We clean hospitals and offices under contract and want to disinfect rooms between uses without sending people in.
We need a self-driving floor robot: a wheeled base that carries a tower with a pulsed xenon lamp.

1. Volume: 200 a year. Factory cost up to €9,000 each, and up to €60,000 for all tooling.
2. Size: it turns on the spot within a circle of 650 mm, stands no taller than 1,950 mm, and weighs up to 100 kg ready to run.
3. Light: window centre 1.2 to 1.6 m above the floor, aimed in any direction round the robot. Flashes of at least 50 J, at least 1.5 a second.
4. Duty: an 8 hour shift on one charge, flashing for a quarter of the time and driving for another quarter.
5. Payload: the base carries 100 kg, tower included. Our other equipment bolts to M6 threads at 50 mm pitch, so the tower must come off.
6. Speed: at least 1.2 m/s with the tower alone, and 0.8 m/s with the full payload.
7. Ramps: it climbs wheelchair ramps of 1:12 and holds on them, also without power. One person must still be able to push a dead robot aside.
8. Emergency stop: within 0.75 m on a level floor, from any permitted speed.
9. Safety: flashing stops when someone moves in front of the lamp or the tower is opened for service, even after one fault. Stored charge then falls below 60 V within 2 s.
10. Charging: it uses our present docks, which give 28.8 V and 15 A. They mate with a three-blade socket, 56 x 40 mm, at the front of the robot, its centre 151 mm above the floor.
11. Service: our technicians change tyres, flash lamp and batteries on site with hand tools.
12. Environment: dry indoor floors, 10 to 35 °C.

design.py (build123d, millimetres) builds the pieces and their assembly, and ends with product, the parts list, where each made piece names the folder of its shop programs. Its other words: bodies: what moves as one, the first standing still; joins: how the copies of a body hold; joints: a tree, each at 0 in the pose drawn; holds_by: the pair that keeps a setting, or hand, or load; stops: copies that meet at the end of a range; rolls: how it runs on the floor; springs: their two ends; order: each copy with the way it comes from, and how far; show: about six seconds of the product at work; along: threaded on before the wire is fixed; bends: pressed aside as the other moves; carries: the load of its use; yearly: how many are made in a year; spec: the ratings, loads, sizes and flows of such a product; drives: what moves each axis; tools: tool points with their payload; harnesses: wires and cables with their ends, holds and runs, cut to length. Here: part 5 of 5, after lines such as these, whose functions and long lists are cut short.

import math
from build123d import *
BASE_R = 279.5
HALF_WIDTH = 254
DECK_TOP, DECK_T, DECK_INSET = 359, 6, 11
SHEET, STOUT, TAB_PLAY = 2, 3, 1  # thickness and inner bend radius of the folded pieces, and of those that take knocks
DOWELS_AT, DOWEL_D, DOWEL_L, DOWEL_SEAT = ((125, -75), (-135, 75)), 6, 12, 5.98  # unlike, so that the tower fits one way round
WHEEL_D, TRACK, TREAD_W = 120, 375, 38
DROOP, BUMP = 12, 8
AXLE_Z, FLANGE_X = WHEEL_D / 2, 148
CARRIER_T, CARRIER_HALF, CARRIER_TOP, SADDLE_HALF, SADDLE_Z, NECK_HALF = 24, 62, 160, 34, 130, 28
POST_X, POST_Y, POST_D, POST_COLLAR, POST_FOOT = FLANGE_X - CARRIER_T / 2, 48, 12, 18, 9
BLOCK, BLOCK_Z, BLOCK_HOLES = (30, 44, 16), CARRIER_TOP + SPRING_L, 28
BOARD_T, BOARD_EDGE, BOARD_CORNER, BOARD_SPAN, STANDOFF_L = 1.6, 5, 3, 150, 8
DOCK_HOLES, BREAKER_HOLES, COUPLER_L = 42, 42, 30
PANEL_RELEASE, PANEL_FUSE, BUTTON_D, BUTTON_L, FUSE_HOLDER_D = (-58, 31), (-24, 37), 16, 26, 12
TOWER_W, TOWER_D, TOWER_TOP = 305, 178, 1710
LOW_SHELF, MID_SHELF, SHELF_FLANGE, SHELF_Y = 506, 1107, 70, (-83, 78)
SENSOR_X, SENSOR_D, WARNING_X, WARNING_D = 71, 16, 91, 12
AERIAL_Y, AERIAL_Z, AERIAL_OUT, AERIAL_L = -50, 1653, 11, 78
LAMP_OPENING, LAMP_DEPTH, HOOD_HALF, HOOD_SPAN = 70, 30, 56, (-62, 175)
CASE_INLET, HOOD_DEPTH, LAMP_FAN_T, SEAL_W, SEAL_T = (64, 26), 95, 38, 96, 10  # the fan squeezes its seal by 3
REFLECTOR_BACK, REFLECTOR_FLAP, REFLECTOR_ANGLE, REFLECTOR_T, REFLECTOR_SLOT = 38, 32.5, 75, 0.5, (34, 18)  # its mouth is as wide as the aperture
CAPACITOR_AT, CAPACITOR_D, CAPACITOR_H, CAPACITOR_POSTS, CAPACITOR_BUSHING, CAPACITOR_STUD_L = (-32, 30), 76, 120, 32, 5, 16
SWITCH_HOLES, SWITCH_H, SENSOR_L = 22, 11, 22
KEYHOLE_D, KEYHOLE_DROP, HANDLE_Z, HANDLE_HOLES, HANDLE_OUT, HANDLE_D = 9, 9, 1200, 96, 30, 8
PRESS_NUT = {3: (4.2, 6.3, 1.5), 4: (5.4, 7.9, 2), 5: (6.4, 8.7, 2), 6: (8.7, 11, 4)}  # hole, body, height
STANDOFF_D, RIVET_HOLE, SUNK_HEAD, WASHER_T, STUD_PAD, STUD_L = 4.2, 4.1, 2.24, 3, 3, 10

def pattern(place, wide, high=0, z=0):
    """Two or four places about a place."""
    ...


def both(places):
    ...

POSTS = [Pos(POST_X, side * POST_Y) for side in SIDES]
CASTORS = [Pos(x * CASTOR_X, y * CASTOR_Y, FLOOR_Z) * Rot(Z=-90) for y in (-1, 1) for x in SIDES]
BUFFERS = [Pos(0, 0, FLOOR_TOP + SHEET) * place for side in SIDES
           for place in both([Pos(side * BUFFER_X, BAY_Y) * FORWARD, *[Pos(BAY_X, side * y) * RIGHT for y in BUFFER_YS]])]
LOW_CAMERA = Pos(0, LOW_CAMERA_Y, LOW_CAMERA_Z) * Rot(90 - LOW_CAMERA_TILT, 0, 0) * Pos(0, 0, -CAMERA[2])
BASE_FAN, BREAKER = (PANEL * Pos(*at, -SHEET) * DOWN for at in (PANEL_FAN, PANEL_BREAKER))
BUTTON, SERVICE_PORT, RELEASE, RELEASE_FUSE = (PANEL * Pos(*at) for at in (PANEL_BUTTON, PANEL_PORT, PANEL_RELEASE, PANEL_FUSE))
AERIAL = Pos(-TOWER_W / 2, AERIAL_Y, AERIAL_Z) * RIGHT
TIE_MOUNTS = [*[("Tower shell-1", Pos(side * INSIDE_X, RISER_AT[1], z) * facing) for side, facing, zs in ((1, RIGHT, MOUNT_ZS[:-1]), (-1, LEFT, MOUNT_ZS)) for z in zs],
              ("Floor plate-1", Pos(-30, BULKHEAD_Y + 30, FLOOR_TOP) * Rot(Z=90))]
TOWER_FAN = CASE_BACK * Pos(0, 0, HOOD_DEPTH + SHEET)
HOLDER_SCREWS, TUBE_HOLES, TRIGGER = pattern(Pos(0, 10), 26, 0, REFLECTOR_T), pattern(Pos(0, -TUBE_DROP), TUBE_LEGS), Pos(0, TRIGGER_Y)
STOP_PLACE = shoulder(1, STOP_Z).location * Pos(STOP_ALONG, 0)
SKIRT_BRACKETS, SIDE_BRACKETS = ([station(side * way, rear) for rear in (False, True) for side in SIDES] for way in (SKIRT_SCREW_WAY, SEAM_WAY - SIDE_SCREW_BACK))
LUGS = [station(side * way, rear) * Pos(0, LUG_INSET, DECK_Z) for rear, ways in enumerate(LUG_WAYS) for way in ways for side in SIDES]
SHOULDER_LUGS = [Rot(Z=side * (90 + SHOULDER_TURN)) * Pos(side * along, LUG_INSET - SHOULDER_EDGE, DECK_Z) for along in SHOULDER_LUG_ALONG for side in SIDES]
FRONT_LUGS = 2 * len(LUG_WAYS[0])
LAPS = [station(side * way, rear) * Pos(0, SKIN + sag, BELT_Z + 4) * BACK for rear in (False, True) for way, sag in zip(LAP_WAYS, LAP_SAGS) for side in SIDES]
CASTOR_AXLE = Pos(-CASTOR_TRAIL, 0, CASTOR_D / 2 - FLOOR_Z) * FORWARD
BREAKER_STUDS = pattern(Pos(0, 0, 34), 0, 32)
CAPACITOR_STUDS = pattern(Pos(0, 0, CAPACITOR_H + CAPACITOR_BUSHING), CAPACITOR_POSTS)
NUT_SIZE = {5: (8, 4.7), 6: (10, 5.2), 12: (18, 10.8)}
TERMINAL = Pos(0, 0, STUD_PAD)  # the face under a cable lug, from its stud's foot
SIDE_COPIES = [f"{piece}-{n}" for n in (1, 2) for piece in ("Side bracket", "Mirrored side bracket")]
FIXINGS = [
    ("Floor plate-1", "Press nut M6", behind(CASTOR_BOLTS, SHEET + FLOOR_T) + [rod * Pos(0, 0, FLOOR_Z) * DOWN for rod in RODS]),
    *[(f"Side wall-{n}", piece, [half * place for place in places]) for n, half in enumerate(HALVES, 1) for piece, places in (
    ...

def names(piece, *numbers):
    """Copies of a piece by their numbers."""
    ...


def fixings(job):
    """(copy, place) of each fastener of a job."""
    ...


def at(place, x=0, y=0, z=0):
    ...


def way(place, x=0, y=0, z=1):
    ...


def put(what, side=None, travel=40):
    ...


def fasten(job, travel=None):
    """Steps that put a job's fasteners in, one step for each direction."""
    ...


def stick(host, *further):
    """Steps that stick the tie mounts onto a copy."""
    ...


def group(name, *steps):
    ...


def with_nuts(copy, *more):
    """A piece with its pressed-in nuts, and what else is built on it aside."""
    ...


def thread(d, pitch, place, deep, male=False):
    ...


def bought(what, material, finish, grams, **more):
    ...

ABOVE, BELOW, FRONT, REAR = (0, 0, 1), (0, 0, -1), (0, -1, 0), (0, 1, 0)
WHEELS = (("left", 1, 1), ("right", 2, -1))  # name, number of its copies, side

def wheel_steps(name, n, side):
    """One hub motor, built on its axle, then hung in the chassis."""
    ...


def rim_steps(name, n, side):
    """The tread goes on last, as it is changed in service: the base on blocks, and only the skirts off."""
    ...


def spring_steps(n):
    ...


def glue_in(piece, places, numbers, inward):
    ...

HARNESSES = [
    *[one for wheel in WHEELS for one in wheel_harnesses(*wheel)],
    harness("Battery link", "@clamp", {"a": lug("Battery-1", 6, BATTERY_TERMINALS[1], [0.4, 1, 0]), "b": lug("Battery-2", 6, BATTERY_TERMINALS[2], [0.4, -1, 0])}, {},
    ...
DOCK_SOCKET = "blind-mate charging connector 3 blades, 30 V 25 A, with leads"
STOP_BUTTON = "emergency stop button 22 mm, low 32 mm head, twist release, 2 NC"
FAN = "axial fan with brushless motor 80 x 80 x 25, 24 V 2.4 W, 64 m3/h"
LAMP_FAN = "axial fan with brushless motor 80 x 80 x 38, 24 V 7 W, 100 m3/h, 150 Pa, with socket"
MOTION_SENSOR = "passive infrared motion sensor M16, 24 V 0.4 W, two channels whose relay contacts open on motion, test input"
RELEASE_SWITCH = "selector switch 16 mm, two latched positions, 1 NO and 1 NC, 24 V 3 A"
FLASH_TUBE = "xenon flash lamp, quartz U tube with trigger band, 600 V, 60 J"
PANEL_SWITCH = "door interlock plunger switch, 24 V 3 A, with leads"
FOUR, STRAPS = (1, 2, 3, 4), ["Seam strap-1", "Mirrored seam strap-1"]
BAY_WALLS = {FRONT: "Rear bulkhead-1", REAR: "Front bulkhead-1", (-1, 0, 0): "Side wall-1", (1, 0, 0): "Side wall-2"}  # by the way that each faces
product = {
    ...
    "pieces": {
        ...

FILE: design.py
        "Dock blade": bought(DOCK_SOCKET, "copper", "brass", 3),
        "Pilot blade": bought(DOCK_SOCKET, "copper", "brass", 2),
        "Breaker": bought("magnetic circuit breaker 30 A 80 V DC, toggle, M5 studs", "PBT", "black plastic", 65,
                          threads=[thread(3, 0.5, place, 6) for place in pattern(Location(), 0, BREAKER_HOLES)] + [thread(5, 0.8, s * TERMINAL, STUD_L, True) for s in BREAKER_STUDS]),
        "Power button": bought("piezo panel switch 16 mm, momentary, 24 V 0.2 A, red and green ring, with leads", "stainless steel", "stainless steel", 14,
                               threads=[thread(BUTTON_D, 1, Location(), -BUTTON_L, True)]),
        "Release switch": bought(RELEASE_SWITCH, "PA6", "black plastic", 9, threads=[thread(BUTTON_D, 1, Location(), -BUTTON_L, True)]),
        "Release knob": bought(RELEASE_SWITCH, "PA6", "yellow plastic", 1),
        "Fuse holder": bought("panel fuse holder M12 with a 5 x 20 fuse of 2 A, high breaking capacity", "PA6", "black plastic", 8,
                              threads=[thread(FUSE_HOLDER_D, 1, Location(), -BUTTON_L, True)]),
        "Service port": bought("RJ45 panel coupler M22", "PA6", "black plastic", 18, threads=[thread(22, 1.5, Location(), -COUPLER_L, True)]),
        "USB coupler": bought("USB 3 panel coupler M22", "PA6", "black plastic", 18, threads=[thread(22, 1.5, Location(), -COUPLER_L, True)]),
        "Stop button body": bought(STOP_BUTTON, "PA6", "black plastic", 12, threads=[thread(22, 1.5, Location(), -13, True)]),
        "Stop button head": bought(STOP_BUTTON, "PA6", "#e0341e plastic", 9),
        "Stop button contacts": bought(STOP_BUTTON, "PA6", "grey plastic", 26),
        "Fan frame": bought(FAN, "pbt, glass-filled", "black plastic", 44),
        "Fan rotor": bought(FAN, "pbt, glass-filled", "dark grey plastic", 30),
        "Lamp fan frame": bought(LAMP_FAN, "pbt, glass-filled", "black plastic", 110),
        "Lamp fan rotor": bought(LAMP_FAN, "pbt, glass-filled", "dark grey plastic", 60),
        "Thermostat": bought("bimetal disc thermostat for air streams, 70 C, opens when hot, 10 A, with leads", "phenolic", "black plastic", 6),
        "Tower antenna": bought("elbow stub antenna 915 MHz, M12 panel mount, with coax lead", "ABS", "black plastic", 20, threads=[thread(WARNING_D, 1, Location(), -8, True)]),
        "Panel handle": bought("bow handle 96 x 34, M4", "aluminium", "black paint", 18, threads=[thread(4, 0.7, place, 10) for place in pattern(Location(), HANDLE_HOLES)]),

        "Fan filter": bought("fan filter guard 80 mm with foam mat", "ABS", "black plastic", 22),
        "Grommet": bought("rubber grommet for a 40 mm hole, 40 x 32, 2 mm panel", "rubber", "black rubber", 7),
        "Foot grommet": bought("rubber grommet for a 40 mm hole, 40 x 32, 3 mm panel", "rubber", "black rubber", 8),
        "Hood grommet": bought("split rubber grommet for a 10 mm hole, 10 x 7, 2 mm panel", "rubber", "black rubber", 0.5),
        "Dowel": {"bought": f"ISO2338 {DOWEL_D}x{DOWEL_L}"},
        "Quartz window": bought("fused quartz window 58 x 58 x 2", "glass", "clear", 15),
        "Flash tube": bought(FLASH_TUBE, "glass", "clear", 6),
        "Trigger band": bought(FLASH_TUBE, "nickel", "nickel", 0.6),
        "Tube holder": bought("ceramic flash lamp holder with 15 kV trigger feed-through and leads", "ceramic", "white", 50,
                              threads=[thread(3, 0.5, place * Pos(0, 0, -REFLECTOR_T), -7) for place in HOLDER_SCREWS]),
        "Motion sensor": bought(MOTION_SENSOR, "brass", "chrome", 22, threads=[thread(SENSOR_D, 1, Location(), -SENSOR_L, True)]),
        "Motion sensor lens": bought(MOTION_SENSOR, "HDPE", "black plastic", 1),
        "Warning lamp": bought("LED warning lamp 12 mm, red, 24 V 0.5 W, with leads", "PC", "#ff9c94 plastic", 6, threads=[thread(WARNING_D, 1, Location(), -SENSOR_L, True)]),
        "Converter": bought("isolated DC-DC converter 24 V to 48 V, 150 W", "aluminium", "aluminium", 650),
        "Charger": bought("capacitor charging supply 48 V to 600 V, 120 J/s, isolated enable and ready lines", "aluminium", "black paint", 520),
        "Capacitor": bought("film pulse capacitor 330 uF 700 V, 76 x 120, M12 stud", "aluminium", "aluminium", 680,
                            threads=[thread(12, 1.75, Location(), -14, True)] + [thread(6, 1, s * TERMINAL, CAPACITOR_STUD_L, True) for s in CAPACITOR_STUDS]),
        "Choke": bought("potted pulse choke 40 uH, with leads", "copper in epoxy", "black plastic", 260),
        "Panel switch": bought(PANEL_SWITCH, "PBT", "black plastic", 10),
        "Switch plunger": bought(PANEL_SWITCH, "acetal", "white plastic", 1),
        "Tie mount": bought("self-adhesive cable tie mount 20 x 20", "PA6", "white plastic", 1),
        **{f"Press nut M{d}": {"bought": f"CLINCH M{d}"} for d in PRESS_NUT},
        **{f"Nut M{d}": {"bought": f"ISO4032 M{d}"} for d in NUT_SIZE},
        **{piece: {"bought": f"{standard} {piece.split()[-1]}", "finish": "zinc steel"} for _, piece, _ in FIXINGS
           for kind, standard in (("Button", "ISO7380"), ("Cap", "ISO4762"), ("Countersunk", "ISO10642"), ("Standoff M", "STANDOFF")) if piece.startswith(kind)},
        **{f"Panel nut M{d}": bought(f"panel nut M{d} x {pitch}", "brass", "nickel", grams, threads=[thread(d, pitch, Location(), high)])
           for d, pitch, high, grams in ((12, 1, 3, 1.5), (16, 1, 3, 3), (22, 1.5, 4, 7))},
        "Skirt screw": {"bought": "ISO7380 M4x10", "finish": "blackened steel"},
        "Rubber washer": bought("rubber washer 4.2 x 9 x 1, EPDM", "rubber EPDM", "black rubber", 0.05),
        "Stop button gasket": bought("panel gasket 22 x 29 x 1, EPDM", "rubber EPDM", "black rubber", 0.3),
        "Lock nut M6": {"bought": "ISO7040 M6"},
        "Earth stud": {"bought": f"STUD M5x{SHEET + STUD_L}"},
        "Fan screw": {"bought": "TAPPING 4.8x13"},
        "Standoff": {"bought": f"STANDOFF M3x{STANDOFF_L}"},
        "Insert": {"bought": "INSERT M4x6"},
        "Large washer": bought("thick washer DIN 7349 M6, 6.4 x 17 x 3", "mild steel", "zinc steel", 4.6),
        "Lamp pillar": bought("hexagon standoff M4 x 30, female-female, 7 across flats, brass", "brass", "brass", 9, threads=[thread(4, 0.7, Location(), LAMP_DEPTH)]),
        "Hood pillar": bought("male-female hexagon standoff M4 x 95 + 8, 7 across flats, brass", "brass", "brass", 33,
                              threads=[thread(4, 0.7, Location(), -8, True), thread(4, 0.7, Pos(0, 0, HOOD_DEPTH), -10)]),
        "Rivet": bought("blind rivet 4 x 8, dome, aluminium, grip 3 to 5", "aluminium AlMg3.5", "aluminium", 0.7, set=True),
    },
    "bodies": {
        "chassis": ["Floor plate-1"],
        **{f"{name} carrier": [f"{piece}-{n}" for piece in ("Wheel carrier", "Axle", "Key", "Stator", "Big bearing inner", "Small bearing inner", "Big circlip", "Small circlip",
                                                          "Wave washer", "Encoder reader", "Brake")]
           + names("Bush", *range(4 * n - 3, 4 * n + 1)) + names("Bump stop", 2 * n - 1, 2 * n)
           + [copy for copy, _ in fixings(f"axle {n}") + fixings(f"brake {n}")] for name, n, _ in WHEELS},
        **{f"{name} wheel": [f"{piece}-{n}" for piece in ("Hub shell", "Hub cover", "Wheel rim", "Tyre", "Magnet ring", "Big bearing outer", "Small bearing outer", "Encoder ring",
                                                        "Bore circlip", "End cap", "Brake disc")]
           + [copy for copy, _ in fixings(f"hub {n}") + fixings(f"rim {n}")] for name, n, _ in WHEELS},
        **{f"castor fork {n}": [f"Castor fork-{n}"] for n in FOUR},
        **{f"castor wheel {n}": [f"Castor wheel-{n}"] for n in FOUR},
        "stop button": ["Stop button head-1"],
        "brake release": ["Release knob-1"],
        "base fan": ["Fan rotor-1"],
        "tower fan": ["Lamp fan rotor-1"],
    },
    "joins": [
        # nuts, studs and standoffs are clinched into the sheet, and the knurled inserts are melted in
        *[[copy, host, "press"] for host in dict.fromkeys(row[0] for row in FIXINGS if "-" in row[0]) for copy, _ in fixings(host)],
        *[[f"{a}-{n}", f"{b}-{n}", how] for n in (1, 2) for a, b, how in (
            ("Big bearing outer", "Hub cover", "press"), ("Small bearing outer", "Hub shell", "press"), ("End cap", "Hub shell", "press"),
            ("Stator", "Axle", "glue"),  # retaining compound, beside the key
            ("Magnet ring", "Hub shell", "glue"), ("Encoder ring", "Hub shell", "glue"), ("Tyre", "Wheel rim", "overmould"), ("Thermal pad", "Heat spreader", "glue"))],
        *[[dowel, "Deck-1", "press"] for dowel in names("Dowel", 1, 2)],
        *[[f"Bush-{k + 1}", f"Wheel carrier-{k // 4 + 1}", "press"] for k in range(8)],
        *[[f"Bump stop-{n}", f"Wheel carrier-{(n + 1) // 2}", "press"] for n in FOUR],
        ["Front cover-1", "Front brow-1", "glue"],  # solvent cement, as for the lugs and tabs
        *[[strap, shell, "glue"] for strap in STRAPS for shell in ("Front cover-1", "Front brow-1")],  # acrylic adhesive
        *[[f"Cover lug-{k + 1}", "Front brow-1" if k < FRONT_LUGS else "Rear cover-1", "glue"] for k in range(len(LUGS))],
        *[[f"Shoulder lug-{n}", "Rear cover-1", "glue"] for n in FOUR],
        *[[f"Cover tab-{n + first}", cover, "glue"] for cover, first in (("Front cover-1", 0), ("Rear cover-1", 4)) for n in FOUR],
        *[[f"Battery buffer-{n}", BAY_WALLS[tuple(way(place))], "glue"] for n, place in enumerate(BUFFERS, 1)],
        *[[cap, nut, "press"] for (cap, _), (nut, _) in zip(fixings("terminal caps"), fixings("battery lugs") + fixings("fuse"))],
        *[[f"Tie mount-{n}", host, "glue"] for n, (host, _) in enumerate(TIE_MOUNTS, 1)],
        ["Clamp pad-1", "Clamp bar-1", "glue"],
        ["Battery spacer-1", "Battery mat-1", "rests"],  # it lifts out, so that the front battery can slide back under the hatch
        ["Fan seal-1", "Service panel-1", "glue"],
        ["Tower shell-1", "Foot plate-1", "weld"],  # TIG, stitched
        ["Flash tube-1", "Tube holder-1", "press"],  # its legs stand in spring contacts, and pull out by hand
    ],
    "joints": [
        *[{"name": f"{name} suspension", "type": "slide", "on": "chassis", "moves": f"{name} carrier", "at": [side * POST_X, POST_Y, CARRIER_TOP], "axis": ABOVE, "range": [-DROOP, BUMP]}
          for name, _, side in WHEELS],
        *[{"name": f"{name} wheel", "type": "hinge", "on": f"{name} carrier", "moves": f"{name} wheel", "at": [side * TRACK / 2, 0, AXLE_Z], "axis": [1, 0, 0]} for name, _, side in WHEELS],
        *[{"name": f"castor swivel {n}", "type": "hinge", "on": "chassis", "moves": f"castor fork {n}", "at": at(place), "axis": ABOVE} for n, place in enumerate(CASTORS, 1)],
        *[{"name": f"castor roll {n}", "type": "hinge", "on": f"castor fork {n}", "moves": f"castor wheel {n}", "at": at(place * CASTOR_AXLE), "axis": [1, 0, 0]}
          for n, place in enumerate(CASTORS, 1)],
        {"name": "stop button", "type": "slide", "on": "chassis", "moves": "stop button", "at": at(STOP_PLACE), "axis": way(STOP_PLACE, z=-1), "range": [0, 5],
         "holds_by": ["Stop button body-1", "Stop button head-1"]},
        {"name": "brake release", "type": "hinge", "on": "chassis", "moves": "brake release", "at": at(RELEASE), "axis": way(RELEASE, z=-1), "range": [0, 90],
         "holds_by": ["Release switch-1", "Release knob-1"]},
        *[{"name": name, "type": "hinge", "on": "chassis", "moves": name, "at": at(place), "axis": way(place)} for name, place in (("base fan", BASE_FAN), ("tower fan", TOWER_FAN))],
    ],
    "stops": [{"joint": f"{name} suspension", "at": end, "between": [f"Wheel carrier-{n}", other]} for name, n, _ in WHEELS
              for end, other in ((-DROOP, "Floor plate-1"), (BUMP, f"Guide post-{2 * n}"))],
    "bends": [[f"Bump stop-{n}", f"Guide post-{n}"] for n in FOUR],
    "springs": [{"copy": f"Spring-{k + 1}", "from": [f"{WHEELS[k // 2][0]} carrier", at(post, z=CARRIER_TOP)], "to": ["chassis", at(post, z=BLOCK_Z)]} for k, post in enumerate(both(POSTS))],
    "drives": [
        *[{"joint": f"{name} wheel", "by": [f"Stator-{n}", f"Magnet ring-{n}"], "rated": 6, "peak": 9, "speed": 1430, "brake": True} for name, n, _ in WHEELS],  # direct drive, 1.5 m/s
        {"joint": "base fan", "by": ["Fan frame-1", "Fan rotor-1"], "rated": 0.003, "peak": 0.006, "speed": 18000},
        {"joint": "tower fan", "by": ["Lamp fan frame-1", "Lamp fan rotor-1"], "rated": 0.008, "peak": 0.016, "speed": 30000},
    ],
    "tools": [{"on": "Deck-1", "at": [0, 0, DECK_TOP], "payload_kg": 100}],
    "rolls": {"along": FRONT, "wheels": [[f"{name} wheel", f"Tyre-{n}"] for name, n, _ in WHEELS] + [[f"castor roll {n}", f"Castor wheel-{n}"] for n in FOUR]},
    "harnesses": HARNESSES,
    "order": [
        put("Floor plate-1"), *fasten("Floor plate-1"), *stick("Floor plate-1"),
        with_nuts("Front bulkhead-1", put("Grommet-1", FRONT), put("Speaker-1", FRONT), *fasten("speaker")), put("@Front bulkhead-1", ABOVE),
        with_nuts("Sill strut-1"), put("@Sill strut-1", FRONT), with_nuts("Scanner shield-1"), put("@Scanner shield-1", FRONT), *fasten("shield"),
        with_nuts("Rear bulkhead-1", put(names("Grommet", 2, 3), REAR)), put("@Rear bulkhead-1", ABOVE),
        *[step for _, n, side in WHEELS for step in (with_nuts(f"Side wall-{n}"), {"put": [f"@Side wall-{n}"], "path": [[side * 8, 0, 0], [0, 0, 300]]})],
        *fasten("corners"), *fasten("walls"), *glue_in("Battery buffer", BUFFERS, range(1, len(BUFFERS) + 1), ABOVE),
        *[put([f"Castor plate-{n}", f"Castor fork-{n}", f"Castor wheel-{n}"], BELOW) for n in FOUR], *fasten("castors"),
        *[step for wheel in WHEELS for step in wheel_steps(*wheel)], *fasten("post washers"), *fasten("posts"),
        *[step for n in FOUR for step in spring_steps(n)], *fasten("stop blocks", 40),
        *[step for _, n, side in WHEELS for step in (with_nuts(f"Heat spreader-{n}", put(f"Thermal pad-{n}", (side, 0, 0))), put(f"@Heat spreader-{n}", (side, 0, 0)),
                                                     put(f"Motor board-{n}", (side, 0, 0)))],
        *fasten("spreaders"), *fasten("motor boards"),
        put("Main board-1", REAR), *fasten("main board"),
        put("Computer-1", FRONT), *fasten("computer"), *[put(f"Antenna-{n}", (side, 0, 0)) for _, n, side in WHEELS],
        with_nuts("Bezel-1", put(["Depth camera-1", "Camera glass-1"], way(LOW_CAMERA), 50), *fasten("lower camera")),
        with_nuts("Nose bracket-1", put(["Dock connector-1", *names("Dock blade", 1, 2), "Pilot blade-1"], FRONT), put("@Bezel-1", FRONT, 50), *fasten("bezel")),
        put("@Nose bracket-1", FRONT, 80), *fasten("nose"),
        with_nuts("Port panel-1", put(["Fan frame-1", "Fan rotor-1"], FRONT), *fasten("base fan"), put("Breaker-1", FRONT), *fasten("breaker"),
                  put("Power button-1", REAR), put(["Release switch-1", "Release knob-1"], REAR), put("Fuse holder-1", REAR), put("Service port-1", REAR),
                  *fasten("port nuts", 35), *fasten("breaker lugs")),
        put("@Port panel-1", ABOVE), *fasten("port panel"),
        put("Battery mat-1", ABOVE, 300), put(names("Tie rod", 1, 2), ABOVE, 300), put("Battery spacer-1", ABOVE, 300), put(names("Battery", 1, 2), ABOVE, 300),
        group("clamp", put("Clamp bar-1"), put("Clamp pad-1", BELOW)), put("@clamp", ABOVE, 80), *fasten("clamp", 25), put("Terminal fuse-1", ABOVE), *fasten("fuse"),
        *[step for copy, place in zip(names("Skirt bracket", *FOUR) + SIDE_COPIES, SKIRT_BRACKETS + SIDE_BRACKETS)
          for step in (with_nuts(copy), put(f"@{copy}", way(place, 0, -1, 0), 80))], *fasten("brackets"),
        group("scanner", put("Laser scanner-1"), *[step for _, n, side in WHEELS for step in (with_nuts(f"Scanner bracket-{n}"), put(f"@Scanner bracket-{n}", (side, 0, 0)))],
              *fasten("scanner")),
        put("@scanner", ABOVE, 100), *fasten("scanner brackets"), *fasten("earth 1"),
        *fasten("battery lugs"), *fasten("terminal caps"),  # the last work in the bay, with the breaker open
        group("deck", put("Deck-1"), put(names("Dowel", 1, 2), ABOVE)), put("@deck", ABOVE), *fasten("deck"),
        with_nuts("Tower shell-1"),
        with_nuts("Lower shelf-1", put(["Converter-1", "Interface board-1", "USB coupler-1", "Grommet-4"], ABOVE), *fasten("converter", 35)),
        with_nuts("Middle shelf-1", put(["Capacitor-1", "Choke-1", "Grommet-5", "Grommet-6"], ABOVE), *[put([f"Panel switch-{n}", f"Switch plunger-{n}"], ABOVE) for n in (1, 2)],
                  *fasten("pulse parts", 45), put("Dump board-1", ABOVE), *fasten("dump board")),
        with_nuts("Power tray-1", put("Charger-1", REAR), put(["Depth camera-2", "Camera glass-2"], FRONT), *fasten("charger")),
        with_nuts("Lamp case-1", put("Reflector-1", FRONT), put(["Tube holder-1", "Lamp board-1", "Thermostat-1"], REAR), *fasten("lamp", 40),
                  put(names("Lamp baffle", 1, 2), FRONT), put(["Flash tube-1", "Trigger band-1"], FRONT, 50),
                  *[put([f"Panel switch-{n}", f"Switch plunger-{n}"], BELOW) for n in (3, 4)], *fasten("window switches", 20), *fasten("earth 6")),
        group("hood", put("Lamp hood-1"), put(["Lamp fan frame-1", "Lamp fan rotor-1"], REAR), *fasten("tower fan")),
        group("window", put("Lamp frame-1"), put("Window gasket-1", FRONT), put("Quartz window-1", FRONT), put("Window gasket-2", FRONT),
              put("Lamp guard-1", FRONT), *fasten("guard")),
        group("tower", put("Foot plate-1"), *fasten("Foot plate-1"), put("@Tower shell-1", ABOVE), put(names("Foot grommet", 1, 2), ABOVE),
              put("@Lower shelf-1", ABOVE, TOWER_TOP - LOW_SHELF + 80), *fasten("lower shelf"),  # each shelf comes down onto a setting post that stands in the open back
              put("@Middle shelf-1", ABOVE, TOWER_TOP - MID_SHELF + 80), *fasten("middle shelf"), put("Top cap-1", ABOVE, 80), *fasten("cap"),
              *stick("Tower shell-1", [0, TOWER_D, 0]),
              {"put": ["@Power tray-1"], "path": [[0, 6, 0], [0, 0, 130], [0, 190, 0]]}, *fasten("tray"),
              put(["Motion sensor-1", "Motion sensor lens-1"], FRONT), put("Warning lamp-1", FRONT), put("Tower antenna-1", way(AERIAL)), *fasten("sensor nuts", 30),
              put("@window", FRONT), *fasten("frame", 20), *fasten("pillars"), put("@Lamp case-1", REAR, 190), *fasten("lamp case"), *fasten("earth 4"), *fasten("capacitor lugs"),
              put("Capacitor shroud-1", REAR, 110), *fasten("shroud"), put(names("Hood grommet", 1, 2, 3), REAR, 150), put("@hood", REAR, 150), *fasten("hood"), *fasten("earth 2")),
        put("@tower", ABOVE), *fasten("tower"), *fasten("earth 3"),
        *[with_nuts(lug) for lug in names("Cover lug", *range(1, len(LUGS) + 1)) + names("Shoulder lug", *FOUR)],
        with_nuts("Sill angle-1"),
        group("front cover", put("Front cover-1"), put("@Sill angle-1", BELOW), *fasten("sill"), put(STRAPS, REAR, 220), put("Front brow-1", FRONT, 300),
              *glue_in("@Cover lug", LUGS, range(1, FRONT_LUGS + 1), REAR), *glue_in("Cover tab", LAPS, FOUR, ABOVE)),
        put("@front cover", FRONT, 300), *fasten("front cover"), *fasten("sill angle"),
        group("rear cover", put("Rear cover-1"), *glue_in("@Cover lug", LUGS, range(FRONT_LUGS + 1, len(LUGS) + 1), REAR), *glue_in("@Shoulder lug", SHOULDER_LUGS, FOUR, REAR),
              *glue_in("Cover tab", LAPS, range(5, 9), ABOVE),
              put("Stop button gasket-1", way(STOP_PLACE)), put(["Stop button body-1", "Stop button head-1"], way(STOP_PLACE)), *fasten("stop button"),
              put("Stop button contacts-1", way(STOP_PLACE, z=-1))),
        put("@rear cover", REAR, 300), *fasten("rear cover"),
        *[step for wheel in WHEELS for step in rim_steps(*wheel)],
        put("Front skirt-1", FRONT, 300), put("Rear skirt-1", REAR, 300), *fasten("skirt washers"), *fasten("skirts"),
        group("service panel", put("Service panel-1"), *fasten("Service panel-1"), *fasten("earth 5"),
              put(["Fan filter-1", "Panel handle-1"], REAR), *fasten("filter and handle"), put("Fan seal-1", FRONT)),
        put("@service panel", REAR), *fasten("service panel"),
    ],
    "show": [
        {"move": {"roll": 400, "base fan": 720}, "seconds": 1},
        {"move": {"roll": 500, "left suspension": 3, "right suspension": 3}, "seconds": 0.25},
        {"move": {"roll": 900, "left suspension": 0, "right suspension": 0, "base fan": 1440}, "seconds": 1},
        {"light": True, "move": {"tower fan": 1440}, "seconds": 1},
        {"light": False, "move": {"roll": 820, **{f"castor swivel {n}": 180 for n in FOUR}}, "seconds": 0.75},
        {"move": {"roll": 300, "base fan": 2880}, "seconds": 1.25},
        {"light": True, "move": {"tower fan": 2880}, "seconds": 1},
        {"light": False, "move": {"stop button": 5}, "seconds": 0.5},
    ],
    "carries": [{"on": ["Deck-1"], "newtons": 1000}],
    # the mass is the base's 68 kg and an estimate of 17 kg for the tower
    "spec": {"size": [2 * HALF_WIDTH, 2 * BASE_R, AERIAL_Z + AERIAL_L], "grams": 85000, "volts": 24, "run_hours": 8},
}
